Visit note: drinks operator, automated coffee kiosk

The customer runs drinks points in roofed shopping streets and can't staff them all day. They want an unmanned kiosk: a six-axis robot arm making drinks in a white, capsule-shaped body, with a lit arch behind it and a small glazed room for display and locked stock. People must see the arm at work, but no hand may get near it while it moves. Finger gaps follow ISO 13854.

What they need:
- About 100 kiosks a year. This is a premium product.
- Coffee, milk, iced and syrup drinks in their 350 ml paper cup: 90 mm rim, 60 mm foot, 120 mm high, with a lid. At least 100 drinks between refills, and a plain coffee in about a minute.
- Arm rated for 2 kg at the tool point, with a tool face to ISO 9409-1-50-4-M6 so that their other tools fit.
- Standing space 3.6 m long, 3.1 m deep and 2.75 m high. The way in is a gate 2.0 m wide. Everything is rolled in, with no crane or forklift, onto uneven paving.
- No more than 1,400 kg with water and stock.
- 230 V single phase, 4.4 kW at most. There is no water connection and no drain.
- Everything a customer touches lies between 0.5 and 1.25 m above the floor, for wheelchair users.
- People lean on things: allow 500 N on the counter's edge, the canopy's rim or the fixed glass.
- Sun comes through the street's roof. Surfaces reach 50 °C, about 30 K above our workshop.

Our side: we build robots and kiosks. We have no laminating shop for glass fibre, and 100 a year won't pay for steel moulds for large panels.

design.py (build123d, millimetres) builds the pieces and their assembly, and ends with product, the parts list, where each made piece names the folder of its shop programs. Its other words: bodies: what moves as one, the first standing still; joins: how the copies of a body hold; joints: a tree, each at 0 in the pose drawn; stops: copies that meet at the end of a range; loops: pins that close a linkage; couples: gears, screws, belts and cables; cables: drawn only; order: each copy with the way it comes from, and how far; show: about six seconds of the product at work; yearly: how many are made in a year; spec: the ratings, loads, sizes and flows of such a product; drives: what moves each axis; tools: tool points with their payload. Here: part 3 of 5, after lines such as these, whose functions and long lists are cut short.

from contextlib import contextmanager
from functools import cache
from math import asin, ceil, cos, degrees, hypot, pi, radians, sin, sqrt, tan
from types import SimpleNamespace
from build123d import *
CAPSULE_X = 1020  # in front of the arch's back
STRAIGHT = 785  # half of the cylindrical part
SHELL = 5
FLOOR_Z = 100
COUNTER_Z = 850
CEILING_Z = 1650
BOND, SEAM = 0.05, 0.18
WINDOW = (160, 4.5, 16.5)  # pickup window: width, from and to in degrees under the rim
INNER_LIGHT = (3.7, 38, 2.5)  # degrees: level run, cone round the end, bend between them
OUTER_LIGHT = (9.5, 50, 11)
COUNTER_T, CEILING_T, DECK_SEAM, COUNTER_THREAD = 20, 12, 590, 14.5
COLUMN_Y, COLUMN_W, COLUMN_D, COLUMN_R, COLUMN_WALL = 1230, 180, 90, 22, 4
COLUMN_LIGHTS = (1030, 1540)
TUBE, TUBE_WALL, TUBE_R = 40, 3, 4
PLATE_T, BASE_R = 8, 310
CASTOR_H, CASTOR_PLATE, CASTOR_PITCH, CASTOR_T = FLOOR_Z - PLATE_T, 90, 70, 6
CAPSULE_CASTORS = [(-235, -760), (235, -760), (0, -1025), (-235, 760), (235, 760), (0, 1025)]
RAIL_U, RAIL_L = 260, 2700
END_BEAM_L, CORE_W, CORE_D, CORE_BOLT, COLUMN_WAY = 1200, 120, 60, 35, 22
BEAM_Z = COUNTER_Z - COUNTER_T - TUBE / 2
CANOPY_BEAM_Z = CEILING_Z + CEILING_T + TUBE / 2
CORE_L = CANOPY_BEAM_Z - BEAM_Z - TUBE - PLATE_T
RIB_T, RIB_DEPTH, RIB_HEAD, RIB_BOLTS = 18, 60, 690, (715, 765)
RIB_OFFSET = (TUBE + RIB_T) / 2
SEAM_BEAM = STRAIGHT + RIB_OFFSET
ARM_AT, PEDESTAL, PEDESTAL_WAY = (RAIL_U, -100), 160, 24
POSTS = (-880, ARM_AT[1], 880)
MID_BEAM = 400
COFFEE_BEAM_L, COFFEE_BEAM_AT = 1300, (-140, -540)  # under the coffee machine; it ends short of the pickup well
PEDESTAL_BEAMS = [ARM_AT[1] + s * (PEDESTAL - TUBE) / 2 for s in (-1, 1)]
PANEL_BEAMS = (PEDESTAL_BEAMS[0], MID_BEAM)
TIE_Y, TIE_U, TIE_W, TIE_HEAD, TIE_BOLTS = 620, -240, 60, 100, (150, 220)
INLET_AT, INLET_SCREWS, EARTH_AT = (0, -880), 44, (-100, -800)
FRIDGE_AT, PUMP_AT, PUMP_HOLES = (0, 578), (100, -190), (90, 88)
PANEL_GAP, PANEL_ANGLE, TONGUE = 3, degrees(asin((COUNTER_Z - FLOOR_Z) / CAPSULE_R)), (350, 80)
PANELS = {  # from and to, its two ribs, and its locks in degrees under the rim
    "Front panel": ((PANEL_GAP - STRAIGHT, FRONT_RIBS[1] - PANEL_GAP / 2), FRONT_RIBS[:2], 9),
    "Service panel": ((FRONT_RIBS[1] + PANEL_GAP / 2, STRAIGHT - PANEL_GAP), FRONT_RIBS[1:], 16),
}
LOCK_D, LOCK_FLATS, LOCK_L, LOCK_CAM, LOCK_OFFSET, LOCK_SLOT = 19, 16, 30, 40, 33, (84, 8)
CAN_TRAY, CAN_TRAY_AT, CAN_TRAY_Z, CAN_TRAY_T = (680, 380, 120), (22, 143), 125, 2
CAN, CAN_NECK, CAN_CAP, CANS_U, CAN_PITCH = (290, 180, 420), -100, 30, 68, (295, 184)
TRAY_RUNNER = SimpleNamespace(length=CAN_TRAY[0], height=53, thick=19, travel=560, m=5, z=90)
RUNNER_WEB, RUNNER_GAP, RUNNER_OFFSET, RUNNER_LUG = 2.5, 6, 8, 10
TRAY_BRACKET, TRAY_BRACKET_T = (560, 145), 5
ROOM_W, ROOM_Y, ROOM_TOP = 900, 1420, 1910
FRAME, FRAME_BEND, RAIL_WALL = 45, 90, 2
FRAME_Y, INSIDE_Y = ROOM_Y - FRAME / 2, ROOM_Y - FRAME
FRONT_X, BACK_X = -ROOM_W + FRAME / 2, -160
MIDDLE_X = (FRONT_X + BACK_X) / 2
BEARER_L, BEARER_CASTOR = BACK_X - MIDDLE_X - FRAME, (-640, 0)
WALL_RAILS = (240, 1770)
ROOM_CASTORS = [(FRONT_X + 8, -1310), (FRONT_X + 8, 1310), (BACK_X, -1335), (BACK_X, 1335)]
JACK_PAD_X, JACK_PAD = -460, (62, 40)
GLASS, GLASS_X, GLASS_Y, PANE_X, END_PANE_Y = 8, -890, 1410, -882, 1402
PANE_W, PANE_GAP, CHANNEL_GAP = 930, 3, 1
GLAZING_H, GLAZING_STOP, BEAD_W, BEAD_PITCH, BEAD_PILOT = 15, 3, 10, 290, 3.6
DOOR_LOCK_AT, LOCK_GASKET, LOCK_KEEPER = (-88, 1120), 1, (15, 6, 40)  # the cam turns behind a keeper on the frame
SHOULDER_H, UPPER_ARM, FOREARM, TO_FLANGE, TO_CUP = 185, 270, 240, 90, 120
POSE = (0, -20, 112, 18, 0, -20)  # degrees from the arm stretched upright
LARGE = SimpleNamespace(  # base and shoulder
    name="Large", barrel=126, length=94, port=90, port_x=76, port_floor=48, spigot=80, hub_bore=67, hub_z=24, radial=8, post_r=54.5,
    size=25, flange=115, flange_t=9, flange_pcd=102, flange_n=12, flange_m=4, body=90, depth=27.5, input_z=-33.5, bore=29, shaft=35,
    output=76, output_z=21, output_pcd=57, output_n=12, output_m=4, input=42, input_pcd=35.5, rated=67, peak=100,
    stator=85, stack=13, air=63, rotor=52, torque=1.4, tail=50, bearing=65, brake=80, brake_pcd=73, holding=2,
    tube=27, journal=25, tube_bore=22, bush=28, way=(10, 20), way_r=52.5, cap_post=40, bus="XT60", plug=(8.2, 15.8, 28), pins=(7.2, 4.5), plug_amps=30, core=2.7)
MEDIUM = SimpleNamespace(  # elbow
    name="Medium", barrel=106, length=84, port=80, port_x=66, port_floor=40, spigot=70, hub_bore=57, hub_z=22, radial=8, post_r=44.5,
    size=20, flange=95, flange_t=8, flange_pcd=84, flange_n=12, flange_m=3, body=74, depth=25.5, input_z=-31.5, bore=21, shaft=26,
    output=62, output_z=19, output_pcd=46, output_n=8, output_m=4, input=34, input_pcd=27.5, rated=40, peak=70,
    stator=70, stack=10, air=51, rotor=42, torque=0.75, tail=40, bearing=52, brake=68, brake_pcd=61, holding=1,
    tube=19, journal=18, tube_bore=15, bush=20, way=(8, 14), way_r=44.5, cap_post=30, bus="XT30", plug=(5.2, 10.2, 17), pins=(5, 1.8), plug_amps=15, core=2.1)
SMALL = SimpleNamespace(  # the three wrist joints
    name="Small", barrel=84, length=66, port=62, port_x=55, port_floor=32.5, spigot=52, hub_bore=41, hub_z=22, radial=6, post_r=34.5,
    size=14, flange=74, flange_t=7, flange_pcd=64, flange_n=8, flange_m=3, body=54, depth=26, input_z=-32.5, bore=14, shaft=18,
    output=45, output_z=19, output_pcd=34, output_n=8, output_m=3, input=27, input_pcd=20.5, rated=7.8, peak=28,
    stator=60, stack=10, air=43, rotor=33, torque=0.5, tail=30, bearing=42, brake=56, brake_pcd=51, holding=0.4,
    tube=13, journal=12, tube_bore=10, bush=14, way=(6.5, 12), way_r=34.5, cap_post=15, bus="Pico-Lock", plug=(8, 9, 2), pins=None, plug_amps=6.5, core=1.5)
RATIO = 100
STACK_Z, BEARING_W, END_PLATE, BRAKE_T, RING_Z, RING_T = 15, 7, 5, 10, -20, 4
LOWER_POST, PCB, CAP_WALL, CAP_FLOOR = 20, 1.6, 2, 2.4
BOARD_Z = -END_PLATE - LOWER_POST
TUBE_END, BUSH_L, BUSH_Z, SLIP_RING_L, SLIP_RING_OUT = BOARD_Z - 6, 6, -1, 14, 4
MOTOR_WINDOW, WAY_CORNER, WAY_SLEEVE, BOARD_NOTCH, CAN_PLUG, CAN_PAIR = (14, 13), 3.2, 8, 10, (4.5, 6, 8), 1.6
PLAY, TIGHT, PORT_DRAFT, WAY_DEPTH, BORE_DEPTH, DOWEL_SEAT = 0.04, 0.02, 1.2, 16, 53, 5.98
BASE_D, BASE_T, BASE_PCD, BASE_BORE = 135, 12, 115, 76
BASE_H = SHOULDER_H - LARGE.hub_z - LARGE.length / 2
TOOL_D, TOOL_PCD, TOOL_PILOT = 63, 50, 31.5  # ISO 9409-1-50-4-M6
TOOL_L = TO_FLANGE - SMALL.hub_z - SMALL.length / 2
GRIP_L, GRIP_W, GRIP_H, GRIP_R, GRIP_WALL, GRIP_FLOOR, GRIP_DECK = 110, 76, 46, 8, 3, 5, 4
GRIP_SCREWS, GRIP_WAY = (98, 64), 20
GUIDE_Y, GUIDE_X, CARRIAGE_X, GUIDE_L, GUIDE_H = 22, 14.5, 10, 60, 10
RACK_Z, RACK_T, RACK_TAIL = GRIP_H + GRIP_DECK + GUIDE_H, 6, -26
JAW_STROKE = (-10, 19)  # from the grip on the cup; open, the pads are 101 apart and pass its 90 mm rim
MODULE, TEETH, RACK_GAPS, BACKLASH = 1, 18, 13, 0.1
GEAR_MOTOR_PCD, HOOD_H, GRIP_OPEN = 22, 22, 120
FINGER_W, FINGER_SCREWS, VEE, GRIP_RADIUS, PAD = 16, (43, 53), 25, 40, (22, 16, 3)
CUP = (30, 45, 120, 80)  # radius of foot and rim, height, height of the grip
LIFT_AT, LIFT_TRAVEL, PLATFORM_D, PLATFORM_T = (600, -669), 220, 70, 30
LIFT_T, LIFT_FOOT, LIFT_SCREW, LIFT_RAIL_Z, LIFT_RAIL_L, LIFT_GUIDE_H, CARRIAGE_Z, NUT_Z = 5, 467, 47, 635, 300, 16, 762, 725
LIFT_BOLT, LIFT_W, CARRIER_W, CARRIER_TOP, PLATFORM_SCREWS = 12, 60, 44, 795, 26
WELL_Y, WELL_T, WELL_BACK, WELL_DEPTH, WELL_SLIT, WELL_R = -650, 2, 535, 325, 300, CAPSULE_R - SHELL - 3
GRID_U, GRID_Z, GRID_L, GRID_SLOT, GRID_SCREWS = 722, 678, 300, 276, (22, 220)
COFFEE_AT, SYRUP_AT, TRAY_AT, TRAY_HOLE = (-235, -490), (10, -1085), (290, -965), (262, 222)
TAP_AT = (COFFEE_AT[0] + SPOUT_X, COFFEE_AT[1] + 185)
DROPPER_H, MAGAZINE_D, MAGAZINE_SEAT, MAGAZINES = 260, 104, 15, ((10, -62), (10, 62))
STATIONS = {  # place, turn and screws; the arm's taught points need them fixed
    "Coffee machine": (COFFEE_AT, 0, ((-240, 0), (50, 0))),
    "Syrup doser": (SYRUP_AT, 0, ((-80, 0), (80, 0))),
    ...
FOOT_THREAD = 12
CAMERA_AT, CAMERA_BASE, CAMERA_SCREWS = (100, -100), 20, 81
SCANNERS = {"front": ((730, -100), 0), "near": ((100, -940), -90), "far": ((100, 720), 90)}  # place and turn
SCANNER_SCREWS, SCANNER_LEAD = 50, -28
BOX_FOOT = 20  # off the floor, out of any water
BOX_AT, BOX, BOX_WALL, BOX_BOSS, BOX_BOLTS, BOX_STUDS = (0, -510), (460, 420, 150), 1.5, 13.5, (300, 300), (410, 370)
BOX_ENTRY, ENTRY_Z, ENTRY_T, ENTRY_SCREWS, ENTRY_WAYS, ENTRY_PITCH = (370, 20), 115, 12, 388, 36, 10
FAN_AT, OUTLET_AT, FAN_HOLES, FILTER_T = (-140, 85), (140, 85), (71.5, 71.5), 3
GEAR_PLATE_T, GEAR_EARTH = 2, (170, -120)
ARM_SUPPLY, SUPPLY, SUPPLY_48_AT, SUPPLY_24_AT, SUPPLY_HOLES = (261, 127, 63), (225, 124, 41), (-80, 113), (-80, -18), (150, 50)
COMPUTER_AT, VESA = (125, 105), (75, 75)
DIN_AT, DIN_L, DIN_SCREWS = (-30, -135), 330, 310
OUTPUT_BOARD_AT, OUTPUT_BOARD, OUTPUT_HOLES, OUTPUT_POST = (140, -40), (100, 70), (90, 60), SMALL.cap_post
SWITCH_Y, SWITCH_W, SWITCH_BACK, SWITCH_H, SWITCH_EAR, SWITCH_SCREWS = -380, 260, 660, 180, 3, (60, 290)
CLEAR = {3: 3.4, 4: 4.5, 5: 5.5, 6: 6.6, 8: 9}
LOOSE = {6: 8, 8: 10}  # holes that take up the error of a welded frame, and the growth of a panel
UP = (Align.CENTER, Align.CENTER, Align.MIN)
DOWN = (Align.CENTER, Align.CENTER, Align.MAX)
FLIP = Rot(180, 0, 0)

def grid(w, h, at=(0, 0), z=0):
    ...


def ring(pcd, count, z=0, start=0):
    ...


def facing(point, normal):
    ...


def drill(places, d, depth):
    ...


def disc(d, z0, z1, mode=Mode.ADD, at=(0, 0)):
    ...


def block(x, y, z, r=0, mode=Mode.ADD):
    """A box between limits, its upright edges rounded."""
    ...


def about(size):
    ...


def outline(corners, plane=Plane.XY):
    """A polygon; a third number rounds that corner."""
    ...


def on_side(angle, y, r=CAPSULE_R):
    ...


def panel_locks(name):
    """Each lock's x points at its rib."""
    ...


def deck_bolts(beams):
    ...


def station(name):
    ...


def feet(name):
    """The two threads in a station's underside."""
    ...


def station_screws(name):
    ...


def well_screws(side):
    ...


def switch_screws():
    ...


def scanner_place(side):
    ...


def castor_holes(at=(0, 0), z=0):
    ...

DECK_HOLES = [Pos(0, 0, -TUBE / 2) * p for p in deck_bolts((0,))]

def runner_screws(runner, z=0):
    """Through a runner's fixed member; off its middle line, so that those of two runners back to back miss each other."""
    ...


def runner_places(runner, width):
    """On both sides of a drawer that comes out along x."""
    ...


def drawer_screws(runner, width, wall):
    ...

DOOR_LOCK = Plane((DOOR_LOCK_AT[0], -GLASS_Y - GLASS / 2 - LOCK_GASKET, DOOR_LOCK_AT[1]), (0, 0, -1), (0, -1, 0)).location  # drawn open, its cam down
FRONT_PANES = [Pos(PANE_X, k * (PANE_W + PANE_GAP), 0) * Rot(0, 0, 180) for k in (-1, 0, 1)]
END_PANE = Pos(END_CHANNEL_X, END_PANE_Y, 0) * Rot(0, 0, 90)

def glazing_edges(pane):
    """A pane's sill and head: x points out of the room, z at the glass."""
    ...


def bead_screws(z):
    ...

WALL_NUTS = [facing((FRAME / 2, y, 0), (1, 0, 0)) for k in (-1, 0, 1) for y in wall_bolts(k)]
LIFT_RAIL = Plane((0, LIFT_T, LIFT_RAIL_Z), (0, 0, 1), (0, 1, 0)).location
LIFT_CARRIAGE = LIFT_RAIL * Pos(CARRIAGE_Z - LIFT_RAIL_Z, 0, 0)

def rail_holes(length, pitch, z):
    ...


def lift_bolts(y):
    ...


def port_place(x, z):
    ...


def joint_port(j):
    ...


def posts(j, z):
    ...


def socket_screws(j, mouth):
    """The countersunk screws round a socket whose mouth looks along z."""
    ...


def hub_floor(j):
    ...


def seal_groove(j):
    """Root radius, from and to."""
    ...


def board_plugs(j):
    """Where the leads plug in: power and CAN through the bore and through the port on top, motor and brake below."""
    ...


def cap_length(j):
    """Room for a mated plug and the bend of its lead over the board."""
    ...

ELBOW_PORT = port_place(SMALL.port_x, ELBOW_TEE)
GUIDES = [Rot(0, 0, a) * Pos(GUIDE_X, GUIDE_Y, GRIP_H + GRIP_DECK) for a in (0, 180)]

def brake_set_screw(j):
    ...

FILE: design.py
def make_ice_maker():
    with BuildPart() as maker:
        block(about(500), about(350), (0, 620), 15)
        block((130, 250), about(350), (25, 230), mode=Mode.SUBTRACT)
        disc(60, 180, 230, at=(195, 0))
        for z in range(300, 560, 26):
            block((247, 250), about(260), (z, z + 10), mode=Mode.SUBTRACT)
        drill(feet("Ice maker"), 5, FOOT_THREAD)
    return maker.part


def make_dropper(name):
    """Two sockets for magazines, each over a ring of cams that lets one cup or lid fall."""
    with BuildPart() as dropper:
        block((-130, 70), about(260), (0, DROPPER_H), 12)
        block((-55, 70), about(260), (8, 200), mode=Mode.SUBTRACT)
        for at in MAGAZINES:
            disc(MAGAZINE_D + 0.6, DROPPER_H - MAGAZINE_SEAT, DROPPER_H, Mode.SUBTRACT, at)
            disc(MAGAZINE_D - 10, 200, DROPPER_H, Mode.SUBTRACT, at)
        drill(feet(name), 5, FOOT_THREAD)
    return dropper.part


def make_magazine(height):
    """Lifts out of its socket, and is filled on the counter through its foot; the fingers that keep the stack in are left out"""
    with BuildPart() as tube:
        disc(MAGAZINE_D, 0, height)
        disc(MAGAZINE_D - 10, 0, height - 5, Mode.SUBTRACT)
    return tube.part


def make_drip_tray():
    w, d = TRAY_HOLE
    with BuildPart() as tray:
        block(about(w + 38), about(d + 38), (0, 2), 12)
        block(about(w - 2), about(d - 2), (-40, 0), 12)
        block(about(w - 4), about(d - 4), (-39, 0), 11, Mode.SUBTRACT)
        for x in range(-100, 101, 20):
            block((x - 3, x + 3), about(d - 40), (0, 2), mode=Mode.SUBTRACT)
        disc(20, -60, -40, at=(-100, 0))
        disc(16, -60, -39, Mode.SUBTRACT, (-100, 0))
    return tray.part


def make_screen_stand():
    with BuildPart() as stand:
        extrude(outline([(-70, 0), (90, 0), (90, 40), (-30, 245, 6), (-70, 245, 10)], Plane.XZ), 165, both=True)
        drill(feet("Order terminal"), 5, FOOT_THREAD)
    return stand.part


def make_stop_box():
    with BuildPart() as box:
        block(about(72), about(72), (0, 62), 8)
        disc(29.5, 62, 73)
        drill(feet("Stop station"), 5, FOOT_THREAD)
    return box.part


def make_turned(profile):
    with BuildPart() as part:
        revolve(outline(profile, Plane.XZ), Axis.Z)
    return part.part


def make_stop_button():
    return make_turned([(0, 0), (12, 0), (12, 9), (20, 9), (20, 26, 8), (0, 28)])


def make_camera():
    with BuildPart() as camera:
        revolve(outline([(0, 0), (47, 0), (47, CAMERA_BASE), (35, CAMERA_BASE), (35, 55, 30), (0, 55)], Plane.XZ), Axis.Z)
        drill(ring(CAMERA_SCREWS, 2, CAMERA_BASE), 4.5, CAMERA_BASE)
    return camera.part


def make_cup():
    foot, rim, height, _ = CUP
    return make_turned([(0, 0), (foot, 0), (rim, height), (rim - 0.6, height), (foot - 0.5, 1), (0, 1)])


def make_fridge():
    with BuildPart() as fridge:
        block((-200, 160), about(380), (10, 510), 10)
        with Locations(*grid(280, 300, (-20, 0))):
            Cylinder(15, 10, align=UP)
        block((160, 165), about(360), (30, 500))
        block((165, 205), about(380), (20, 510), 10)
        block((195, 205), (-170, -140), (300, 460), mode=Mode.SUBTRACT)
    return fridge.part


def make_pump():
    with BuildPart() as pump:
        block(about(110), about(100), (0, 8), 6)
        drill(grid(*PUMP_HOLES, z=8), CLEAR[5], 8)
        block((25, 75), about(76), (8, 86), 8)
        with Locations((-25, 0, 40)):
            Cylinder(33, 100, rotation=(0, 90, 0))
        for y in (-22, 22):
            disc(16, 86, 104, at=(50, y))
    return pump.part


def make_can():
    """With the cap that carries its hose barbs and level switch."""
    with BuildPart() as can:
        block(about(CAN[0]), about(CAN[1]), (0, CAN[2]), 30)
        fillet(can.edges().group_by(Axis.Z)[-1], 12)
        disc(60, CAN[2], CAN[2] + CAN_CAP, at=(CAN_NECK, 0))
        block((-40, 100), about(24), (CAN[2], CAN[2] + 40))
        block((-25, 85), about(24), (CAN[2], CAN[2] + 27), mode=Mode.SUBTRACT)
    return can.part


def make_boiler():
    with BuildPart() as boiler:
        block(about(170), about(240), (0, 290), 25)
        block((-85, -30), about(130), (20, 190), mode=Mode.SUBTRACT)
    return boiler.part


# ---------------------------------------------------------------- bought: electrical gear

FAN, OUTLET = (Plane((BOX[0] / 2 - BOX_WALL, *at), (0, 1, 0), (-1, 0, 0)).location for at in (FAN_AT, OUTLET_AT))
ENTRY = Plane((-BOX[0] / 2, 0, ENTRY_Z), (0, 1, 0), (-1, 0, 0)).location


def make_control_box():
    w, d, h = BOX
    with BuildPart() as box:
        block(about(w), about(d), (0, h))
        block(about(w - 2 * BOX_WALL), about(d - 2 * BOX_WALL), (BOX_WALL, h), mode=Mode.SUBTRACT)
        with Locations(*grid(*BOX_STUDS)):
            Cylinder(6, BOX_BOSS, align=UP)
        with Locations(*grid(w - 14, d - 14, z=h)):
            Box(14, 14, 14, align=DOWN)
        drill(grid(*BOX_STUDS, z=BOX_BOSS), 6, 11)
        drill(grid(w - 14, d - 14, z=h), 4, 11)
        drill(grid(*BOX_BOLTS, z=BOX_WALL), CLEAR[6], BOX_WALL)
        with Locations((-w / 2, 0, ENTRY_Z)):
            Box(10, *BOX_ENTRY, mode=Mode.SUBTRACT)
        drill([ENTRY * p for p in ring(ENTRY_SCREWS, 2)], CLEAR[4], BOX_WALL)
        with Locations(FAN, OUTLET):
            with GridLocations(10, 1, 6, 1):
                Box(6, 56, 10, mode=Mode.SUBTRACT)
        drill([vent * p for vent in (FAN, OUTLET) for p in grid(*FAN_HOLES)], CLEAR[4], BOX_WALL)
    return box.part


def make_control_lid():
    with BuildPart() as lid:
        block(about(BOX[0]), about(BOX[1]), (0, BOX_WALL))
        drill(grid(BOX[0] - 14, BOX[1] - 14, z=BOX_WALL), CLEAR[4], BOX_WALL)
    return lid.part


def make_cable_entry():
    """A split frame whose inserts seal and grip each lead."""
    with BuildPart() as frame:
        block(about(ENTRY_SCREWS + 16), about(BOX_ENTRY[1] + 16), (0, ENTRY_T), 5)
        with GridLocations(ENTRY_PITCH, 1, ENTRY_WAYS, 1):
            Cylinder(4, ENTRY_T, align=UP, mode=Mode.SUBTRACT)
        drill(ring(ENTRY_SCREWS, 2, ENTRY_T), CLEAR[4], ENTRY_T)
    return frame.part


def make_air_filter():
    """Louvres that shed water; the mat behind them is left out"""
    with BuildPart() as cover:
        block(about(84), about(84), (0, FILTER_T), 5)
        block(about(62), about(62), (0, 14), 4)
        block(about(58), about(58), (0, 12), 2, Mode.SUBTRACT)
        for y in range(-24, 25, 8):
            block(about(54), (y - 2, y + 2), (12, 14), mode=Mode.SUBTRACT)
        drill(grid(*FAN_HOLES, z=FILTER_T), CLEAR[4], FILTER_T)
    return cover.part


SWITCH_FRONT = [Vector(int(sqrt(WELL_R ** 2 - z ** 2)), 0, -z) for z in (COUNTER_T, COUNTER_T + SWITCH_H)]
SWITCH_FACE = Plane((SWITCH_FRONT[0] + SWITCH_FRONT[1]) / 2 + Vector(0, SWITCH_Y, 0), (0, 1, 0), (SWITCH_H, 0, SWITCH_FRONT[1].X - SWITCH_FRONT[0].X)).location


def make_switch_unit():
    """Hangs under the counter by two ears; its face leans with the bowl."""
    section = [(p.X, p.Z) for p in SWITCH_FRONT] + [(SWITCH_BACK, p.Z) for p in SWITCH_FRONT[::-1]]
    with BuildPart() as controls:
        block((-15, 110), (-50, 35), (0, 10), 4)  # locked flap over the earth leakage switch and the breakers
        disc(48, 0, 8, at=(-82, -35))  # isolator
        block((-87, -77), (-57, -13), (0, 24), 3)
        disc(22, 0, 10, at=(-36, -35))  # key switch for the reset
        disc(29.5, 0, 11, at=(-70, 30))
    with BuildPart() as unit:
        extrude(outline(section, Plane.XZ.offset(-SWITCH_Y)), SWITCH_W / 2, both=True)
        block((SWITCH_BACK + 25, SWITCH_BACK + 115), [SWITCH_Y + y for y in about(SWITCH_SCREWS[1] + 24)], (-COUNTER_T - SWITCH_EAR, -COUNTER_T), 5)
        add(SWITCH_FACE * controls.part)
        drill([Pos(0, 0, -COUNTER_T - SWITCH_EAR) * p for p in switch_screws()], LOOSE[6], SWITCH_EAR)
    return unit.part


def make_scanner():
    """Hangs on its side, so that it sweeps an upright plane."""
    with BuildPart() as scanner:
        block((-45, 20), about(80), (-78, 0), 6)
        with Locations(port_place(20, -40)):
            Cone(33, 37, 30, align=UP)
        drill(ring(SCANNER_SCREWS, 2, start=90), 5, 10)
    return scanner.part


def make_light_grid():
    with BuildPart() as bar:
        block(about(GRID_SCREWS[0] + 10), about(GRID_L), (0, 24), 2)
        drill([p * FLIP for p in grid(*GRID_SCREWS)], 4, 8)
    return bar.part


def make_inlet():
    with BuildPart() as inlet:
        block(about(56), about(36), (0, 3), 4)
        disc(25, -14, 30)
        drill(ring(INLET_SCREWS, 2, 3), CLEAR[5], 3)
    return inlet.part


def make_earth_lug():
    with BuildPart() as lug:
        disc(12, 0, 1)
        block(about(6), (-20, 0), (0, 1))
        block(about(6), (-20, -10), (0, 6))
        disc(6.4, 0, 1, Mode.SUBTRACT)
    return lug.part


def make_fan():
    with BuildPart() as fan:
        block(about(80), about(80), (0, 25), 5)
        disc(76, 0, 25, Mode.SUBTRACT)
        drill(grid(*FAN_HOLES, z=25), 4.3, 25)
        disc(32, 0, 23)
        for angle in (45, 135):
            Box(78, 4, 3, rotation=(0, 0, angle), align=UP)
    return fan.part


def make_unit(size, holes):
    """A supply or computer: a ribbed case with a step for its terminals, tapped from below."""
    w, d, h = size
    with BuildPart() as unit:
        block(about(w), about(d), (0, h))
        block((w / 2 - 17, w / 2), about(d), (h / 2, h), mode=Mode.SUBTRACT)
        for y in range(-40, 41, 16):
            block((20 - w / 2, w / 2 - 35), (y - 3, y + 3), (h - 2, h), mode=Mode.SUBTRACT)
        drill([p * FLIP for p in grid(*holes)], 4, 5)
    return unit.part


def make_din_rail():
    """35 mm top-hat rail, EN 60715."""
    with BuildPart() as rail:
        block(about(DIN_L), about(27), (0, 7.5))
        block(about(DIN_L), about(35), (6.5, 7.5))
        block(about(DIN_L), about(25), (1, 7.5), mode=Mode.SUBTRACT)
        drill([Pos(s * DIN_SCREWS / 2, 0, 1) for s in (-1, 1)], CLEAR[4], 1)
    return rail.part


def make_din_module(width):
    with BuildPart() as module:
        block(about(width), about(85), (3, 52))
        block(about(width), about(45), (52, 72))
        block(about(width), about(35), (6.4, 7.5), mode=Mode.SUBTRACT)
        block(about(width), about(34), (3, 6.4), mode=Mode.SUBTRACT)
    return module.part


# ---------------------------------------------------------------- where each copy goes, in the order of assembly

PLACES, BODIES, JOINS, ORDER, SCREWS = {}, {"frame": []}, [], [[]], {}
JOINTS, STOPS, LOOPS, COUPLES, DRIVES, CABLES = [], [], [], [], [], []
# Machine screws in arm, gripper, lift, pump, hinges and castors go in with thread locker, which has no join of its own
# Chassis, canopy frame and room frame are powder coated between their welding and the next step
X, Y, Z = Vector(1, 0, 0), Vector(0, 1, 0), Vector(0, 0, 1)
CAPSULE = Pos(CAPSULE_X, 0, 0)
SCREW_NAMES = {"ISO4762": "Cap screw", "ISO7380": "Button screw", "ISO10642": "Countersunk screw", "ISO4026": "Set screw", "WOOD": "Wood screw", "TAPPING": "Tapping screw"}


def numbers(vector):
    return [round(v, 6) for v in vector]


def point(place, *xyz):
    return (place * Pos(*xyz)).position


def heading(place, way=Z):
    return point(place, *way) - place.position


def place(piece, places, body="frame"):
    """Books copies of a piece and gives their names."""
    places = places if isinstance(places, list) else [places]
    known = PLACES.setdefault(piece, [])
    names = [f"{piece}-{len(known) + k + 1}" for k in range(len(places))]
    known += places
    BODIES.setdefault(body, []).extend(names)
    return names


def step(names, way, travel):
    """The way in is one direction, or a list of moves from the place outward."""
    route = {"path": [numbers(move) for move in way]} if isinstance(way, list) else {"from": numbers(way), "travel": travel}
    ORDER[-1].append({"put": names} | (route if ORDER[-1] else {}))


def join(kind, these, those):
    JOINS.extend([a, b, kind] for a in these for b in those)


def put(piece, places, way=Z, travel=100, body="frame", **joins):
    names = place(piece, places, body)
    step(names, way, travel)
    for kind, others in joins.items():
        join(kind, names, others)
    return names


def screw(standard, m, length, places, body="frame", beside=(), sunk=0, aside=None):
    """Screws go straight in; in a narrow place they are first brought from beside it, or a carriage is pushed aside."""
    size = f"{m}x{length}" if standard in ("WOOD", "TAPPING") else f"M{m}x{length}"
    piece = f"{SCREW_NAMES[standard]} {size}"
    SCREWS[piece] = {"bought": f"{standard} {size}"}
    ways = {}
    for p in places:
        ways.setdefault(tuple(numbers(heading(p))), []).append(p)
    for way, alike in ways.items():
        put(piece, alike, [Vector(way) * (length + 2), *beside] if beside else way, sunk + length + 2, body)
        if aside:
            ORDER[-1][-1]["aside"] = aside


@contextmanager
def group(name, way=Z, travel=200):
    """What is built aside, then put in as one."""
    ORDER.append([])
    yield
    steps = ORDER.pop()
    first = not ORDER[-1]
    ORDER[-1] += [{"group": name, "steps": steps}, {"put": ["@" + name]} | ({} if first else {"from": numbers(way), "travel": travel})]


def on(at, z):
    return CAPSULE * Pos(*at, z)


def each(frame, places):
    return [frame * p for p in places]


def rivet_nuts(m, places, tube):
    put(f"Rivet nut M{m}", places, heading(places[0]), 15, crimp=tube)


def fit_castors(places):
    put("Castor", places, -Z)
    screw("ISO4762", 8, 14, [p * hole * FLIP for p in places for hole in castor_holes(z=CASTOR_H - CASTOR_T)])


def build_chassis():
    plate = put("Base plate", on((0, 0), CASTOR_H))
    rails, bracket = [], CAN_TRAY[1] / 2 + TRAY_RUNNER.thick + TRAY_BRACKET_T / 2
    put("Tray bracket", [on((0, CAN_TRAY_AT[1] + y), FLOOR_Z) * Rot(90, 0, 0) for y in (-bracket, bracket)], weld=plate)
    for u in (-RAIL_U, RAIL_U):
        legs = put("Post", [on((u, y), FLOOR_Z) for y in POSTS], weld=plate)
        rails += put("Long rail", on((u, 0), BEAM_Z - TUBE), weld=legs)
    beams = {y: put("Cross beam", on((0, y), BEAM_Z), weld=rails) for y in (*PEDESTAL_BEAMS, MID_BEAM, SEAM_BEAM)}
    beams[-SEAM_BEAM] = put("Lift beam", on((0, -SEAM_BEAM), BEAM_Z) * Rot(0, 0, 180), weld=rails)
    put("Counter beam", on(COFFEE_BEAM_AT, BEAM_Z), weld=rails)
    pedestal = put("Pedestal", on(ARM_AT, COUNTER_Z), weld=[beams[y][0] for y in PEDESTAL_BEAMS])
    for y in (-COLUMN_Y, COLUMN_Y):
        beams[y] = put("End beam", on((0, y), BEAM_Z), weld=rails)
        core = put("Column core", on((0, y), BEAM_Z + TUBE / 2), weld=beams[y])
        put("Column cap", on((0, y), BEAM_Z + TUBE / 2 + CORE_L), weld=core)
    fit_castors([on(at, 0) * Rot(0, 0, 90) for at in CAPSULE_CASTORS])
    ties = [Pos(0, y, CASTOR_H - PLATE_T) for y in (-TIE_Y, TIE_Y)]
    put("Tie", ties, -Z, 30)
    screw("ISO4762", 6, 16, [tie * p * FLIP for tie in ties for p in castor_holes((CAPSULE_X + TIE_U, 0))])
    put("Pedestal grommet", on(ARM_AT, COUNTER_Z), press=pedestal)
    put("Column grommet", on((0, -COLUMN_Y), BEAM_Z - TUBE / 2) * FLIP, -Z, press=beams[-COLUMN_Y])
    return plate, beams


CONTROL = on(BOX_AT, FLOOR_Z + BOX_FOOT)
GEAR = CONTROL * Pos(0, 0, BOX_BOSS + GEAR_PLATE_T)
DIN_MODULES = {"DC breakers": (90, -100), "Safety relay": (45, -30), "Contactor": (45, 17, 64), "Inrush limiter": (22.5, 99),  # width, middle of each copy
               "Stepper driver": (22.5, 122), "Brake chopper": (17.5, 143)}


def earth(at):
    put("Earth lug", at, travel=20)
    put("Earth lock washer", at * Pos(0, 0, 1), travel=20)
    return [at * Pos(0, 0, 1.7)]

def build_control_box():
    below = Pos(0, 0, -GEAR_PLATE_T) * FLIP
    put("Box spacer", each(CONTROL, grid(*BOX_BOLTS, z=-BOX_FOOT)), travel=30)
    put("Control box", CONTROL, -X, 600)
    screw("ISO7380", 6, 30, each(CONTROL, grid(*BOX_BOLTS, z=BOX_WALL)))
    with group("gear plate"):
        put("Gear plate", GEAR)
        for name, at, holes in (("Arm supply", SUPPLY_48_AT, SUPPLY_HOLES), ("Control supply", SUPPLY_24_AT, SUPPLY_HOLES), ("Computer", COMPUTER_AT, VESA)):
            put(name, GEAR * Pos(*at))
            screw("ISO7380", 4, 6, [GEAR * p * FLIP for p in grid(*holes, at, -GEAR_PLATE_T)])
        rail = put("DIN rail", GEAR * Pos(*DIN_AT))
        screw("ISO7380", 4, 10, each(GEAR * Pos(*DIN_AT), ring(DIN_SCREWS, 2, 1)))
        put("Lock nut M4", [GEAR * Pos(*DIN_AT) * p * below for p in ring(DIN_SCREWS, 2)], -Z, 20)
        for name, (_, *middles) in DIN_MODULES.items():
            for x in middles:
                put(name, GEAR * Pos(DIN_AT[0] + x, DIN_AT[1]), X, 300, clamp=rail)  # by its own spring clip
        holes = each(GEAR, grid(*OUTPUT_HOLES, OUTPUT_BOARD_AT))
        put("Short standoff", holes, travel=20)
        put("Nut M3", [p * below for p in holes], -Z, 20)
        put("Output board", GEAR * Pos(*OUTPUT_BOARD_AT, OUTPUT_POST))
        screw("ISO7380", 3, 8, [p * Pos(0, 0, OUTPUT_POST + PCB) for p in holes])
        screw("ISO4762", 6, 12, earth(GEAR * Pos(*GEAR_EARTH)))
        put("Nut M6", GEAR * Pos(*GEAR_EARTH) * below, -Z, 20)
    screw("ISO4762", 6, 8, each(GEAR, grid(*BOX_STUDS)))
    put("Fan", CONTROL * FAN, -X, 30)
    for vent, behind, length in ((FAN, 25, 35), (OUTLET, 0, 10)):
        outside = CONTROL * vent * Pos(0, 0, -BOX_WALL) * FLIP
        put("Air filter", outside, X, 20)
        screw("ISO7380", 4, length, each(outside, grid(*FAN_HOLES, z=FILTER_T)))
        put("Lock nut M4", each(CONTROL * vent, grid(*FAN_HOLES, z=behind)), -X, 20)
    put("Cable entry", CONTROL * ENTRY, -X, 20)
    screw("ISO7380", 4, 20, each(CONTROL * ENTRY, ring(ENTRY_SCREWS, 2, ENTRY_T)))
    put("Lock nut M4", [CONTROL * ENTRY * p * FLIP for p in ring(ENTRY_SCREWS, 2, -BOX_WALL)], X, 20)
    put("Control lid", CONTROL * Pos(0, 0, BOX[2]), travel=20)
    screw("ISO7380", 4, 8, each(CONTROL, grid(BOX[0] - 14, BOX[1] - 14, z=BOX[2] + BOX_WALL)))
    put("Mains inlet", on(INLET_AT, FLOOR_Z))  # takes a right-angle plug from below
    screw("ISO7380", 5, 10, each(on(INLET_AT, FLOOR_Z), ring(INLET_SCREWS, 2, 3)))
    screw("ISO4762", 6, 10, earth(on(EARTH_AT, FLOOR_Z)))


def fit_runners(piece, runner, drawer, width, body, standard, length):
    """A pair of runners, and the slide that they make."""
    for side in each(drawer, runner_places(runner, width)):
        unit = place(piece, side) + place(piece + " inner", side, body)
        step(unit, heading(side), 30)
        screw(standard, runner.m, length, each(side, runner_screws(runner, RUNNER_WEB)), sunk=runner.thick)
    JOINTS.append({"name": body, "type": "slide", "on": "frame", "moves": body, "at": numbers(point(drawer, 0, 0, runner.z)), "axis": numbers(heading(drawer, X)),
                   "range": [0, runner.travel], "holds_by": "hand"})
    STOPS.extend({"joint": body, "at": end, "between": unit} for end in (0, runner.travel))


TRAY = on(CAN_TRAY_AT, CAN_TRAY_Z)
CANS = [CAPSULE * p * Rot(0, 0, 180 * (p.position.X < CANS_U)) for p in grid(*CAN_PITCH, (CANS_U, CAN_TRAY_AT[1]), CAN_TRAY_Z + CAN_TRAY_T)]
WASTE_CAN, FRESH_CANS = CANS[2], [*CANS[:2], CANS[3]]


def build_water():
    length, width, _ = CAN_TRAY
    put("Water pump", on(PUMP_AT, FLOOR_Z), travel=300)
    screw("ISO7380", 5, 16, each(on(PUMP_AT, FLOOR_Z), grid(*PUMP_HOLES, z=8)))
    fit_runners("Tray runner", TRAY_RUNNER, TRAY, width, "tray", "ISO7380", 8)
    with group("can tray", X, 800):
        tray = put("Can tray", TRAY, body="tray")
        for s in (-1, 1):
            put("Tray end", TRAY * Plane((s * length / 2, 0, 0), Y * s, X * s).location, X * s, body="tray", weld=tray)
        put("Leak probe", TRAY * Pos(30 - length / 2, 0, CAN_TRAY_T), body="tray", travel=150, glue=tray)
    screw("ISO7380", 5, 10, each(TRAY, drawer_screws(TRAY_RUNNER, width, CAN_TRAY_T)), "tray", [Z * 60, X * 1100])
    put("Waste can", WASTE_CAN, travel=150, body="tray", rests=tray)
    put("Water bottle", FRESH_CANS, travel=150, body="tray", rests=tray)


LIFT = on((LIFT_AT[0], TUBE / 2 - SEAM_BEAM), 0)


def build_lift(beam):
    motor, nut = LIFT * Pos(0, LIFT_SCREW, LIFT_FOOT), LIFT * Pos(0, LIFT_SCREW, NUT_Z)
    platform, holes = on(LIFT_AT, COUNTER_Z - PLATFORM_T), each(LIFT * LIFT_RAIL, rail_holes(LIFT_RAIL_L, 40, 5.5))
    rivet_nuts(6, each(LIFT, lift_bolts(0)), beam)
    with group("serving lift", Y, 60):
        put("Lift plate", LIFT)
        guide = place("Lift rail", LIFT * LIFT_RAIL) + place("Lift carriage", LIFT * LIFT_CARRIAGE, "lift")
        step(guide, Y, 100)
        screw("ISO4762", 3, 10, holes[:-1])
        screw("ISO4762", 3, 10, holes[-1:], aside={guide[1]: [0, 0, -60]})
        with group("lift carrier", Y, 100):
            carrier = put("Lift carrier", LIFT, body="lift")
            put("Lift blade", LIFT * Plane((-CARRIER_W / 2, 0, COUNTER_Z - PLATFORM_T), Y, X).location, Y, body="lift", weld=carrier)
            put("Lift platform", platform, body="lift")
            screw("ISO7380", 5, 16, [platform * p * FLIP for p in ring(PLATFORM_SCREWS, 2, -LIFT_T, 90)], "lift")
        screw("ISO4762", 3, 8, each(LIFT * LIFT_CARRIAGE, grid(20, 25, z=LIFT_GUIDE_H + LIFT_T)), "lift")
        unit = place("Lift motor", motor) + place("Lead screw", motor * Pos(0, 0, -29.9), "lift screw") + place("Lead nut", nut, "lift")
        step(unit, -Z, 320)
        screw("ISO4762", 3, 8, each(motor, grid(31, 31, z=LIFT_T)))
        for p in ring(16, 4, -3.5, 45):
            screw("ISO4762", 3, 8, [nut * p * FLIP], "lift", [X * 10 * p.position.X])
    screw("ISO4762", 6, 20, each(LIFT, lift_bolts(LIFT_T)))
    # The lift's travel is ended by its driver, from the motor's absolute encoder
    JOINTS.append({"name": "lift", "type": "slide", "on": "frame", "moves": "lift", "at": numbers((LIFT * LIFT_CARRIAGE).position), "axis": [0, 0, 1], "range": [-LIFT_TRAVEL, 0]})
    JOINTS.append({"name": "lift screw", "type": "hinge", "on": "frame", "moves": "lift screw", "at": numbers(motor.position), "axis": [0, 0, 1]})
    COUPLES.append({"follows": "lift screw", "drive": "lift", "ratio": -360 / 8, "between": unit[1:], "unit": True})
    DRIVES.append({"joint": "lift", "by": unit[:2], "rated": 50, "peak": 120, "speed": 100})


def build_well():
    wall = lambda side: on((0, WELL_Y + side * WINDOW[0] / 2), COUNTER_Z) * Rot(0, 0, 90 + 90 * side) * Rot(90, 0, 0)
    with group("pickup well"):
        floor = put("Well floor", on((0, WELL_Y), COUNTER_Z) * Rot(0, 0, -90))
        for name, side in (("Near well side", -1), ("Far well side", 1)):
            put(name, wall(side), Y * side, weld=floor)
        for name, side in (("Light grid sender", -1), ("Light grid", 1)):
            bar = wall(side) * Pos(-side * GRID_U, GRID_Z - COUNTER_Z, WELL_T)
            put(name, bar, Y * side)
            screw("ISO7380", 4, 8, [bar * p * FLIP for p in grid(*GRID_SCREWS, z=-WELL_T)])
    ORDER[-1][-1] = {"put": ["@pickup well"], "path": [[0, 0, -45], [0, 15, 0], [0, 0, -15], [0, 15, 0], [400, 0, 0]]}
    screw("ISO4762", 6, 14, each(on((0, 0), COUNTER_Z - COUNTER_T - WELL_T), well_screws(-1) + well_screws(1)))


def fit_ribs(piece, beam, beam_y, z, sides, turn, toward=-1):
    """Ribs on one face of a beam, two screws at each head."""
    y = beam_y + toward * RIB_OFFSET
    heads, height = (sides, BEAM_Z) if z == COUNTER_Z else ((-1, 1), CANOPY_BEAM_Z)
    holes = [CAPSULE * facing((s * u, y - toward * RIB_T / 2, height), Y * toward) for s in heads for u in RIB_BOLTS]
    rivet_nuts(6, holes, beam)
    ribs = put(piece, [on((0, y), z) * Rot(0, 0, 90 - 90 * s) * Rot(turn, 0, 0) for s in sides], Y * toward, 25)
    screw("ISO7380", 6, 30, [p * Pos(0, 0, RIB_T) for p in holes])
    return ribs


def build_counter():
    under = COUNTER_Z - COUNTER_T
    put("Middle counter", on((0, 0), under))
    near = put("Near counter", on((0, 0), under), travel=900)
    far = put("Far counter", on((0, 0), under), travel=900)
    screw("ISO4762", 6, 16, each(on((0, 0), under - TUBE_WALL), deck_bolts((-COLUMN_Y, -SEAM_BEAM, *PANEL_BEAMS, SEAM_BEAM, COLUMN_Y))), sunk=TUBE)
    put("Hatch ring", on(LIFT_AT, COUNTER_Z), glue=near)
    put("Drip tray", on(TRAY_AT, COUNTER_Z), glue=near)
    for y, top in ((-COLUMN_Y, near), (COLUMN_Y, far)):
        cover = put("Column cover", on((0, y), COUNTER_Z), travel=900, glue=top)
        for z in COLUMN_LIGHTS:
            put("Column light", on((0, y), z), travel=700, glue=cover)
    return near, far


def build_joint(name, j, case, output, case_body, output_body):
    """One actuator, on the bench; case and output are its two frames."""
    part = lambda piece: f"{j.name} {piece}"
    front, rear, spin = heading(case), case * Pos(0, 0, -j.length), name + " rotor"
    back = lambda z: rear * Pos(0, 0, z) * FLIP
    housing = put(part("housing"), case, body=case_body)
    stator = put(part("stator"), rear * Pos(0, 0, STACK_Z), -front, 50, case_body, glue=housing)
    with group(name + " reducer", front, 120):
        unit = place(part("reducer"), case, case_body) + place(part("reducer output"), output, output_body) + place(part("wave generator"), case, spin)
        step(unit, front, 0)
        shaft = put(part("rotor shaft"), case, -front, 20, spin)
        screw("ISO4762", 3, 8, [case * p * FLIP for p in ring(j.input_pcd, 6, j.input_z - 4)], spin)
        rotor = put(part("rotor"), rear * Pos(0, 0, STACK_Z), -front, 60, spin, glue=shaft)
    screw("ISO4762", j.flange_m, 4 * j.flange_m, each(case, ring(j.flange_pcd, j.flange_n, j.flange_t, 180 / j.flange_n)), case_body)
    with group(name + " hub", front, 40):
        hub = put(part("hub"), output, body=output_body)
        put(part("lip seal"), output * Pos(0, 0, 1.5), -front, 20, output_body, press=hub)
    screw("ISO4762", j.output_m, 4 + 2 * j.output_m, each(output, ring(j.output_pcd, j.output_n, hub_floor(j))), output_body)
    tube = put(part("cable tube"), output, front, 160, output_body, glue=hub)
    races = place(part("bearing outer"), rear, case_body) + place(part("bearing inner"), rear, spin)
    step(races, -front, 40)
    join("press", races[1:], shaft)
    with group(name + " bearing plate", -front, 40):
        put(part("bearing plate"), rear, body=case_body, glue=races[:1])
        ORDER[-1].append({"put": place(part("O ring"), rear * Pos(0, 0, sum(seal_groove(j)[1:]) / 2), case_body), "in_place": "opened"})
    put(part("brake hub"), back(0), -front, 30, spin)
    screw("ISO4026", 3, 4, [back(0) * brake_set_screw(j) * Pos(0, 0, -PLAY / 2)], spin)
    put("Long standoff", each(back(-END_PLATE), posts(j, 0)), -front, 30, case_body)
    step(place(part("brake"), back(-END_PLATE), case_body) + place(part("brake disc"), back(-END_PLATE), spin), -front, 40)
    screw("ISO4762", 3, 16, each(back(-END_PLATE), ring(j.brake_pcd, 3, BRAKE_T, 60)), case_body)
    put(part("motor encoder ring"), rear * Pos(0, 0, RING_Z), -front, 20, spin, glue=shaft)
    put(part("output encoder ring"), rear * Pos(0, 0, RING_Z), -front, 20, output_body, glue=tube)
    with group(name + " board", -front, 20):
        board, plugs = put(part("driver board"), back(BOARD_Z), body=case_body), board_plugs(j)
        put(part("read head"), back(BOARD_Z), front, 10, case_body, solder=board)
        for piece, kind in ((part("bus plug"), ""), ("CAN plug", " CAN")):
            put(piece, [back(BOARD_Z) * Pos(*plugs[end + kind], PCB) for end in ("bore", "port")], -front, 10, case_body, solder=board)
        put(part("tube bush"), back(BOARD_Z) * Pos(0, 0, BUSH_Z), -front, 10, case_body, glue=board)
    put("Short standoff" if j is SMALL else part("cap standoff"), each(back(BOARD_Z), posts(j, PCB)), -front, 20, case_body)
    if name == "wrist 3":
        put("Slip ring", back(TUBE_END), -front, 20, output_body, glue=tube)
    return stator + rotor, unit


def close_joint(j, case, body):
    """Grommet and cap go on when the arm is joined and its leads are plugged in."""
    back = case * Pos(0, 0, -j.length) * FLIP
    under_board = [heading(back) * (END_PLATE + WAY_SLEEVE + 1), heading(back, X) * 15, heading(back) * cap_length(j)]
    sleeve = put(f"{j.name} grommet", back * FLIP, under_board, body=body)
    join("press", sleeve, [sleeve[0].replace("grommet", "bearing plate")])
    put(f"{j.name} cap", back, heading(back), cap_length(j) + 5, body)
    put("Sealing washer", each(back, posts(j, cap_length(j))), heading(back), 10, body)
    screw("ISO7380", 3, 8, each(back, posts(j, cap_length(j) + 0.5)), body)


def arm_frames(pose):
    """Case and output frame of each joint."""
    turn = lambda angle: Rot(0, 0, angle)
    hub_into = lambda mouth: mouth * FLIP * Pos(0, 0, -LARGE.hub_z)
    link_end = lambda mouth, root, tip, centres: mouth * Pos(0, 0, centres - root.port_x - tip.port_x) * FLIP * joint_port(tip).inverse()
    base = hub_into(on(ARM_AT, COUNTER_Z + BASE_H))
    frames = [(base * turn(180 - pose[0]), base)]
    shoulder = hub_into(frames[0][0] * joint_port(LARGE))
    frames.append((shoulder * turn(pose[1]), shoulder))
    case = link_end(frames[1][0] * joint_port(LARGE), LARGE, MEDIUM, UPPER_ARM)
    frames.append((case, case * turn(180 + pose[2])))
    case = link_end(frames[2][1] * Pos(0, 0, MEDIUM.hub_z) * ELBOW_PORT, SMALL, SMALL, FOREARM)
    for angle in pose[3:5]:
        frames.append((case, case * turn(180 + angle)))
        case = frames[-1][1] * Pos(0, 0, SMALL.hub_z) * Rot(0, 180, 0) * joint_port(SMALL).inverse()
    return frames + [(case, case * turn(pose[5]))]


FRAMES = arm_frames(POSE)
FLANGE = FRAMES[5][1] * Pos(0, 0, SMALL.hub_z + TOOL_L)
LINKS = ["frame", "turret", "upper arm", "forearm", "wrist link 1", "wrist link 2", "hand"]
# These are the joints' own ranges; zones in the controller keep the arm off counter, ceiling and appliances
AXES = [("base", LARGE, 175, 140), ("shoulder", LARGE, 175, 140), ("elbow", MEDIUM, 150, 180),  # name, size, limit each way, speed
        ("wrist 1", SMALL, 175, 180), ("wrist 2", SMALL, 175, 180), ("wrist 3", SMALL, 360, 180)]


def sides(k):
    """The bodies of a joint's case and output: at base and shoulder the case moves."""
    return (LINKS[k + 1], LINKS[k]) if k < 2 else (LINKS[k], LINKS[k + 1])


def build_arm():
    def plug(piece, j, mouth, body):
        put(piece, mouth, heading(mouth), 30, body)
        for p in socket_screws(j, mouth):
            screw("ISO10642", 4, 10, [p], body, [heading(mouth) * 200])

    def cap_hub(piece, j, output, body):
        put(piece, output * Pos(0, 0, j.hub_z), heading(output), 30, body)
        screw("ISO10642", 4, 10, socket_screws(j, output * Pos(0, 0, j.hub_z) * FLIP), body)

    put("Arm base", on(ARM_AT, COUNTER_Z))
    screw("ISO4762", 8, 25, each(on(ARM_AT, COUNTER_Z), ring(BASE_PCD, 4, BASE_T, 45)))
    for k, ((name, j, limit, speed), (case, output)) in enumerate(zip(AXES, FRAMES)):
        with group(name + " joint", -heading(case, Z if k < 2 else X), 30):
            motor, (gear_case, gear_output, generator) = build_joint(name, j, case, output, *sides(k))
        screw("ISO10642", 4, 10, socket_screws(j, output * Pos(0, 0, j.hub_z) * FLIP if k < 2 else case * joint_port(j)), LINKS[k])
        line = {"type": "hinge", "at": numbers(point(case, 0, 0, 10)), "axis": numbers(heading(case) if k else Z)}
        JOINTS.append({"name": name, "on": LINKS[k], "moves": LINKS[k + 1], "range": [-limit - POSE[k], limit - POSE[k]]} | line)
        JOINTS.append({"name": name + " rotor", "on": sides(k)[0], "moves": name + " rotor"} | line)
        COUPLES.append({"follows": name + " rotor", "drive": name, "ratio": RATIO if k < 2 else -RATIO, "between": [generator, gear_case if k < 2 else gear_output], "unit": True})
        DRIVES.append({"joint": name, "by": motor, "rated": j.rated, "peak": j.peak, "speed": speed, "brake": True})
        if name == "shoulder":
            plug("Upper arm tube", LARGE, case * joint_port(j), "upper arm")
        if name == "elbow":
            cap_hub("Elbow", j, output, "forearm")
            plug("Forearm tube", SMALL, output * Pos(0, 0, j.hub_z) * ELBOW_PORT, "forearm")
    cap_hub("Tool flange", SMALL, FRAMES[5][1], "hand")
    for k, (axis, (case, _)) in enumerate(zip(AXES, FRAMES)):
        close_joint(axis[1], case, sides(k)[0])


def build_gripper():
    out, top, racks = heading(FLANGE), GRIP_H + GRIP_DECK, []
    put("Dowel pin", FLANGE * Pos(TOOL_PCD / 2, 0, -8), out, 20, "hand", press=["Tool flange-1"])
    put("Gripper grommet", FLANGE * Pos(0, 0, GRIP_FLOOR), out, 60, "hand", press=put("Gripper body", FLANGE, out, 20, "hand"))
    screw("ISO4762", 6, 16, each(FLANGE, ring(TOOL_PCD, 4, GRIP_FLOOR, 45)), "hand")
    with group("gripper drive", out, 60):
        put("Gripper deck", FLANGE, body="hand")
        motor = place("Gripper motor", FLANGE * Pos(0, 0, GRIP_H), "hand") + place("Gripper motor shaft", FLANGE * Pos(0, 0, GRIP_H), "pinion")
        step(motor, -out, 30)
        screw("ISO4762", 3, 8, each(FLANGE, ring(GEAR_MOTOR_PCD, 2, top)), "hand")
        pinion = put("Pinion", FLANGE * Pos(0, 0, RACK_Z), out, 20, "pinion")
        screw("ISO4026", 3, 4, [FLANGE * port_place(6.5, RACK_Z - 3.5)], "pinion")
        for body, angle, guide in zip(("left jaw", "right jaw"), (0, 180), each(FLANGE, GUIDES)):
            side, carriage = FLANGE * Rot(0, 0, angle), guide * Pos(CARRIAGE_X - GUIDE_X, 0, 0)
            unit, holes = place("Jaw rail", guide, "hand") + place("Jaw carriage", carriage, body), each(guide, rail_holes(GUIDE_L, 20, 3))
            step(unit, out, 20)
            screw("ISO4762", 3, 6, holes[2:], "hand")
            screw("ISO4762", 3, 6, holes[:2], "hand", aside={unit[1]: numbers(heading(guide, X) * 23)})
            with group(body, out, 20):
                racks += put("Rack", side * Pos(0, 0, RACK_Z), body=body)
                finger = put("Finger", side, out, 10, body)
                screw("ISO4762", 4, 14, [side * Pos(x, 0, RACK_Z) * FLIP for x in FINGER_SCREWS], body)
                for s in (-1, 1):
                    pad = side * Pos(0, 0, TO_CUP) * Rot(0, s * VEE - 90, 0) * Pos(0, 0, -GRIP_RADIUS - PAD[2])
                    put("Finger pad", pad * Rot(0, 0, 180 * (heading(pad, Y).Z < 0)), heading(pad), 10, body, glue=finger)
            screw("ISO4762", 3, 8, each(carriage, grid(10, 15, z=GUIDE_H + RACK_T)), body)
            JOINTS.append({"name": body, "type": "slide", "on": "hand", "moves": body, "at": numbers(point(guide, 0, 0, 5)), "axis": numbers(heading(side, X)),
                           "range": list(JAW_STROKE)})
    put("Gripper hood", FLANGE * Pos(0, 0, top), out, 120, "hand")
    screw("ISO7380", 4, 35, each(FLANGE, grid(*GRIP_SCREWS, z=top + HOOD_H)), "hand")
    feed = radians(MODULE * TEETH / 2)  # mm a degree
    JOINTS.append({"name": "grip", "type": "hinge", "on": "hand", "moves": "pinion", "at": numbers(point(FLANGE, 0, 0, GRIP_H)), "axis": numbers(-out),
                   "range": [int(end / feed) for end in JAW_STROKE]})
    COUPLES.extend({"follows": jaw, "drive": "grip", "ratio": feed, "between": [rack, *pinion]} for jaw, rack in zip(("left jaw", "right jaw"), racks))
    DRIVES.append({"joint": "grip", "by": motor, "rated": 0.4, "peak": 0.8, "speed": 320})


def build_stations():
    parts = {"Coffee machine": {"Coffee fascia": Pos(), "Coffee head": Pos()}, "Syrup doser": {"Syrup head": Pos()},
             "Order terminal": {"Touch screen": Plane((30, 0, 142.5), Y, (205, 0, 120)).location}, "Stop station": {"Stop button": Pos(0, 0, 73)}}
    put("Syrup tap", on(TAP_AT, COUNTER_Z))
    put("Thin nut M12", on(TAP_AT, COUNTER_Z - COUNTER_T) * FLIP, -Z, 30)
    for name in STATIONS:
        at = on((0, 0), COUNTER_Z) * station(name)
        step(place(name, at) + [copy for piece, p in parts.get(name, {}).items() for copy in place(piece, at * p)], -X if name == "Coffee machine" else Z, 150)
        screw("ISO7380", 5, 30, each(on((0, 0), COUNTER_Z - COUNTER_T), station_screws(name)))


def fit_magazines():
    """They lift out of their sockets under the ceiling, and come out at the front."""
    for name in ("Cup", "Lid"):
        for at in MAGAZINES:
            seat = on((0, 0), COUNTER_Z) * station(name + " dropper") * Pos(*at, DROPPER_H - MAGAZINE_SEAT)
            put(name + " magazine", seat, [Z * (MAGAZINE_SEAT + 5), -Y * 200, X * 1000], rests=[name + " dropper-1"])


def fit_switch_unit():
    rim = on((0, 0), COUNTER_Z)
    step(place("Breaker block", rim) + place("Window stop button", rim * SWITCH_FACE * Pos(-70, 30, 11)), X, 200)
    screw("ISO4762", 6, 16, each(rim * Pos(0, 0, -COUNTER_T - SWITCH_EAR), switch_screws()))


def fit_panel(name):
    front, body, away = on((0, 0), COUNTER_Z) * FLIP, name.lower(), Z.rotate(Axis.Y, PANEL_ANGLE)
    locks = dict(zip((body + " near lock", body + " far lock"), each(front, panel_locks(name))))
    JOINTS.append({"name": body, "type": "slide", "on": "frame", "moves": body, "at": numbers((front * on_side(PANEL_ANGLE / 2, -sum(PANELS[name][0]) / 2)).position),
                   "axis": numbers(away), "range": [0, 800], "loose": True, "after": dict.fromkeys(locks, 90)})
    with group(body, away, 300):
        put(name, front, body=body)
        for joint, lock in locks.items():
            barrel = put("Lock barrel", lock, heading(lock), 40, body)
            put("Lock barrel nut", lock * Pos(0, 0, -SHELL - 0.1) * FLIP, -heading(lock), 40, body)
            plug = put("Lock plug", lock, -heading(lock), 40, joint)
            JOINTS.append({"name": joint, "type": "hinge", "on": body, "moves": joint, "at": numbers(point(lock, 0, 0, -LOCK_L / 2)), "axis": numbers(heading(lock)),
                           "range": [0, 90], "holds_by": plug + barrel})


def build_canopy():
    ends = [on((0, 0), CEILING_Z) * Rot(0, 0, a) for a in (180, 0)]
    beams = (-SEAM_BEAM, -MID_BEAM, MID_BEAM, SEAM_BEAM)
    panels = put("Near ceiling end", ends[0]) + put("Ceiling end", ends[1])
    with group("canopy frame"):
        rail = put("Long rail", on((-RAIL_U, 0), CANOPY_BEAM_Z + TUBE))
        cross = {y: put("Canopy beam", on((0, y), CANOPY_BEAM_Z) * Rot(0, 0, 180 * (y < 0)), -Z, weld=rail) for y in beams}
        cross |= {y: put("Canopy end beam", on((0, y), CANOPY_BEAM_Z), -Z, weld=rail) for y in (-COLUMN_Y, COLUMN_Y)}
        put("Long rail", on((RAIL_U, 0), CANOPY_BEAM_Z + TUBE), weld=sum(cross.values(), []))
        for y, beam in cross.items():
            rivet_nuts(6, each(on((0, y), CANOPY_BEAM_Z), DECK_HOLES), beam)
    screw("ISO4762", 8, 12, each(CAPSULE, grid(2 * CORE_BOLT, 2 * COLUMN_Y, z=CEILING_Z + CEILING_T + TUBE_WALL)), sunk=TUBE)
    put("Column grommet", on((0, -COLUMN_Y), CANOPY_BEAM_Z + TUBE / 2), press=cross[-COLUMN_Y])
    put("Ceiling middle", ends[1], X, 1700)
    screw("ISO7380", 6, 25, each(ends[1], deck_bolts(cross)))
    camera = on(CAMERA_AT, CEILING_Z) * FLIP
    put("Camera", camera, -Z, 20)
    screw("TAPPING", 4.2, 32, each(camera, ring(CAMERA_SCREWS, 2, CAMERA_BASE)), sunk=40)
    scanners = [ends[1] * scanner_place(side) for side in SCANNERS]
    put("Safety scanner", scanners, -Z, 20)
    screw("ISO7380", 5, 20, [at * p for at in scanners for p in ring(SCANNER_SCREWS, 2, CEILING_T, 90)])
    ribs = [rib for y in beams for rib in fit_ribs("Canopy rib", cross[y], y, CEILING_Z, (1,), 90, 1 if y < 0 else -1)]
    for s in (-1, 1):
        side = ends[1] * Rot(0, 0, 90 - 90 * s)
        fit_side_lights(side, put("Canopy side", side, (X * s + Z).normalized(), glue=ribs))
    for s, rib, panel in zip((-1, 1), (ribs[0], ribs[-1]), panels):
        end = shell_end(s, CEILING_Z)
        shell = fit_end(end, [rib, panel])
        put("Crown", end, glue=shell + [rib])


def shell_end(side, z):
    """The canopy's ends stand upright, the bowl's hang."""
    return on((0, side * (STRAIGHT + SEAM)), z) * Rot(0, 0, 90 - 90 * side) * Rot(0, 180 * (z == COUNTER_Z), 0)


def fit_end(end, carriers):
    shell = put("End shell", end, heading(end, Y), 900, glue=carriers)
    for light in ("Outer light", "Inner light"):
        put(light, end, heading(end, Y), 900, glue=shell)
    return shell


def fit_side_lights(side, shell):
    put("Side light", [side * Rot(0, -light[0], 0) for light in (INNER_LIGHT, OUTER_LIGHT)], heading(side, X), 30, glue=shell)


def build_capsule():
    plate, beams = build_chassis()
    build_control_box()
    put("Fridge", on(FRIDGE_AT, FLOOR_Z), X, 700, rests=plate)
    seams = [[rib for piece, side in (("Bowl rib", -1), ("Panel rib", 1)) for rib in fit_ribs(piece, beams[s * SEAM_BEAM], s * SEAM_BEAM, COUNTER_Z, (side,), -90, -s)]
             for s in (-1, 1)]
    back = [rib for y in PANEL_BEAMS for rib in fit_ribs("Bowl rib", beams[y], y, COUNTER_Z, (-1,), -90)]
    for piece, y in zip(("Panel rib", "Bowl rib"), PANEL_BEAMS):
        fit_ribs(piece, beams[y], y, COUNTER_Z, (1,), -90)
    build_water()
    build_lift(beams[-SEAM_BEAM])
    near, far = build_counter()
    build_well()
    fit_switch_unit()
    put("Dowel pin", each(on(ARM_AT, COUNTER_Z), ring(BASE_PCD, 2, -8)), travel=20, press=["Pedestal-1"])
    build_arm()
    build_gripper()
    build_stations()
    cup = point(FLANGE, 0, 0, TO_CUP)
    put("Cup", Pos(cup - Z * CUP[3]), body="cup")
    JOINTS.append({"name": "cup", "type": "slide", "on": "hand", "moves": "cup", "at": numbers(cup), "axis": [0, 0, 1], "range": [0, CUP[2]], "comes_out": True})
    build_canopy()
    fit_magazines()
    for s, ribs in zip((-1, 1), seams):
        fit_end(shell_end(s, COUNTER_Z), ribs + (near if s < 0 else far))
    rear = on((0, 0), COUNTER_Z) * FLIP * Rot(0, 0, 180)
    fit_side_lights(rear, put("Bowl side", rear, -X, 300, glue=back + [ribs[0] for ribs in seams]))
    for name in PANELS:
        fit_panel(name)


def build_room_frame():
    low, high = FLOOR_Z + FRAME / 2, ROOM_TOP - FRAME / 2
    near = put("End frame", Pos(0, -FRAME_Y, 0))
    front = put("Glazing rail", [Pos(FRONT_X, 0, low), Pos(FRONT_X, 0, high) * FLIP], Y, weld=near)
    sills = front[:1] + put("Room rail", [Pos(x, 0, low) for x in (MIDDLE_X, BACK_X)], Y, weld=near)
    heads = front[1:] + put("Room rail", Pos(BACK_X, 0, high), Y, weld=near)
    walls = put("Wall rail", [Pos(-FRAME / 2, 0, z) for z in WALL_RAILS], Y, weld=near)
    far = put("End frame", Pos(0, FRAME_Y, 0), Y, weld=sills + heads + walls)
    for s, frame in ((-1, near), (1, far)):
        put("Corner post", Pos(GLASS_X, s * GLASS_Y, 0), -X, weld=frame)
        put("Jack pad", Pos(JACK_PAD_X, s * FRAME_Y, CASTOR_H), -Z, weld=frame)
    put("Lock keeper", Pos(-FRAME, DOOR_LOCK.position.Y + LOCK_L - 1 - LOCK_KEEPER[1] / 2, DOOR_LOCK_AT[1]), -X, weld=near)
    for piece, pane, rails in (("Long stop", FRONT_PANES[1], front), ("End stop", END_PANE, far * 2)):
        for edge, rail in zip(glazing_edges(pane), rails):
            put(piece, edge, heading(edge), 30, weld=[rail])
    for x, y in ROOM_CASTORS:
        put("Castor pad", Pos(x, y, CASTOR_H), -Z, weld=[sills[0 if x < MIDDLE_X else 2]])
    put("Tie lug", [Pos(0, y, CASTOR_H) for y in (-TIE_Y, TIE_Y)], -Z, weld=sills[2:])
    bearers = [put("Floor bearer", Pos((x + MIDDLE_X) / 2, 0, low), weld=pair) for x, pair in ((FRONT_X, sills[:2]), (BACK_X, sills[1:]))]
    put("Castor pad", Pos(*BEARER_CASTOR, CASTOR_H), -Z, weld=bearers[0])
    fit_castors([Pos(*at) * Rot(0, 0, 90 * (at[0] < MIDDLE_X)) for at in ROOM_CASTORS + [BEARER_CASTOR]])
    for z, rail in zip(WALL_RAILS, walls):
        rivet_nuts(6, each(Pos(-FRAME / 2, 0, z), WALL_NUTS), [rail])
    return near, far, sills, heads


def glaze(name, piece, glass_at, pane, kind, rail, fixing):
    """One pane with a channel on its foot and its head, bedded on the sill; the silicone in the joints is left out"""
    (sill, head), outward = glazing_edges(pane), heading(pane, X)
    with group(name, outward, 300):
        glass = put(piece, glass_at)
        put(kind + " channel", sill * Rot(90, 0, 0), -Z, 20, glue=glass + [rail])
        put(kind + " channel", head * Pos(0, 0, CHANNEL_GAP) * Rot(90, 0, 0), Z, 20, glue=glass)
    put(kind + " bead", [sill, head], outward, 50)
    screw(*fixing, each(sill, bead_screws(GLAZING_H)) + each(head, bead_screws(GLAZING_H)))


def glaze_room(sill, far):
    glaze("end pane", "End pane", Pos(0, END_PANE_Y, 0), END_PANE, "End", far, ("ISO7380", 4, 20))
    for name, piece, pane in zip(("near pane", "middle pane", "dark pane"), ("Clear pane", "Clear pane", "Dark pane"), FRONT_PANES):
        glaze(name, piece, pane, pane, "Long", sill, ("TAPPING", 4.2, 25))


OVER_SILL = [Z * (GLAZING_H + 5), -X * ROOM_W]
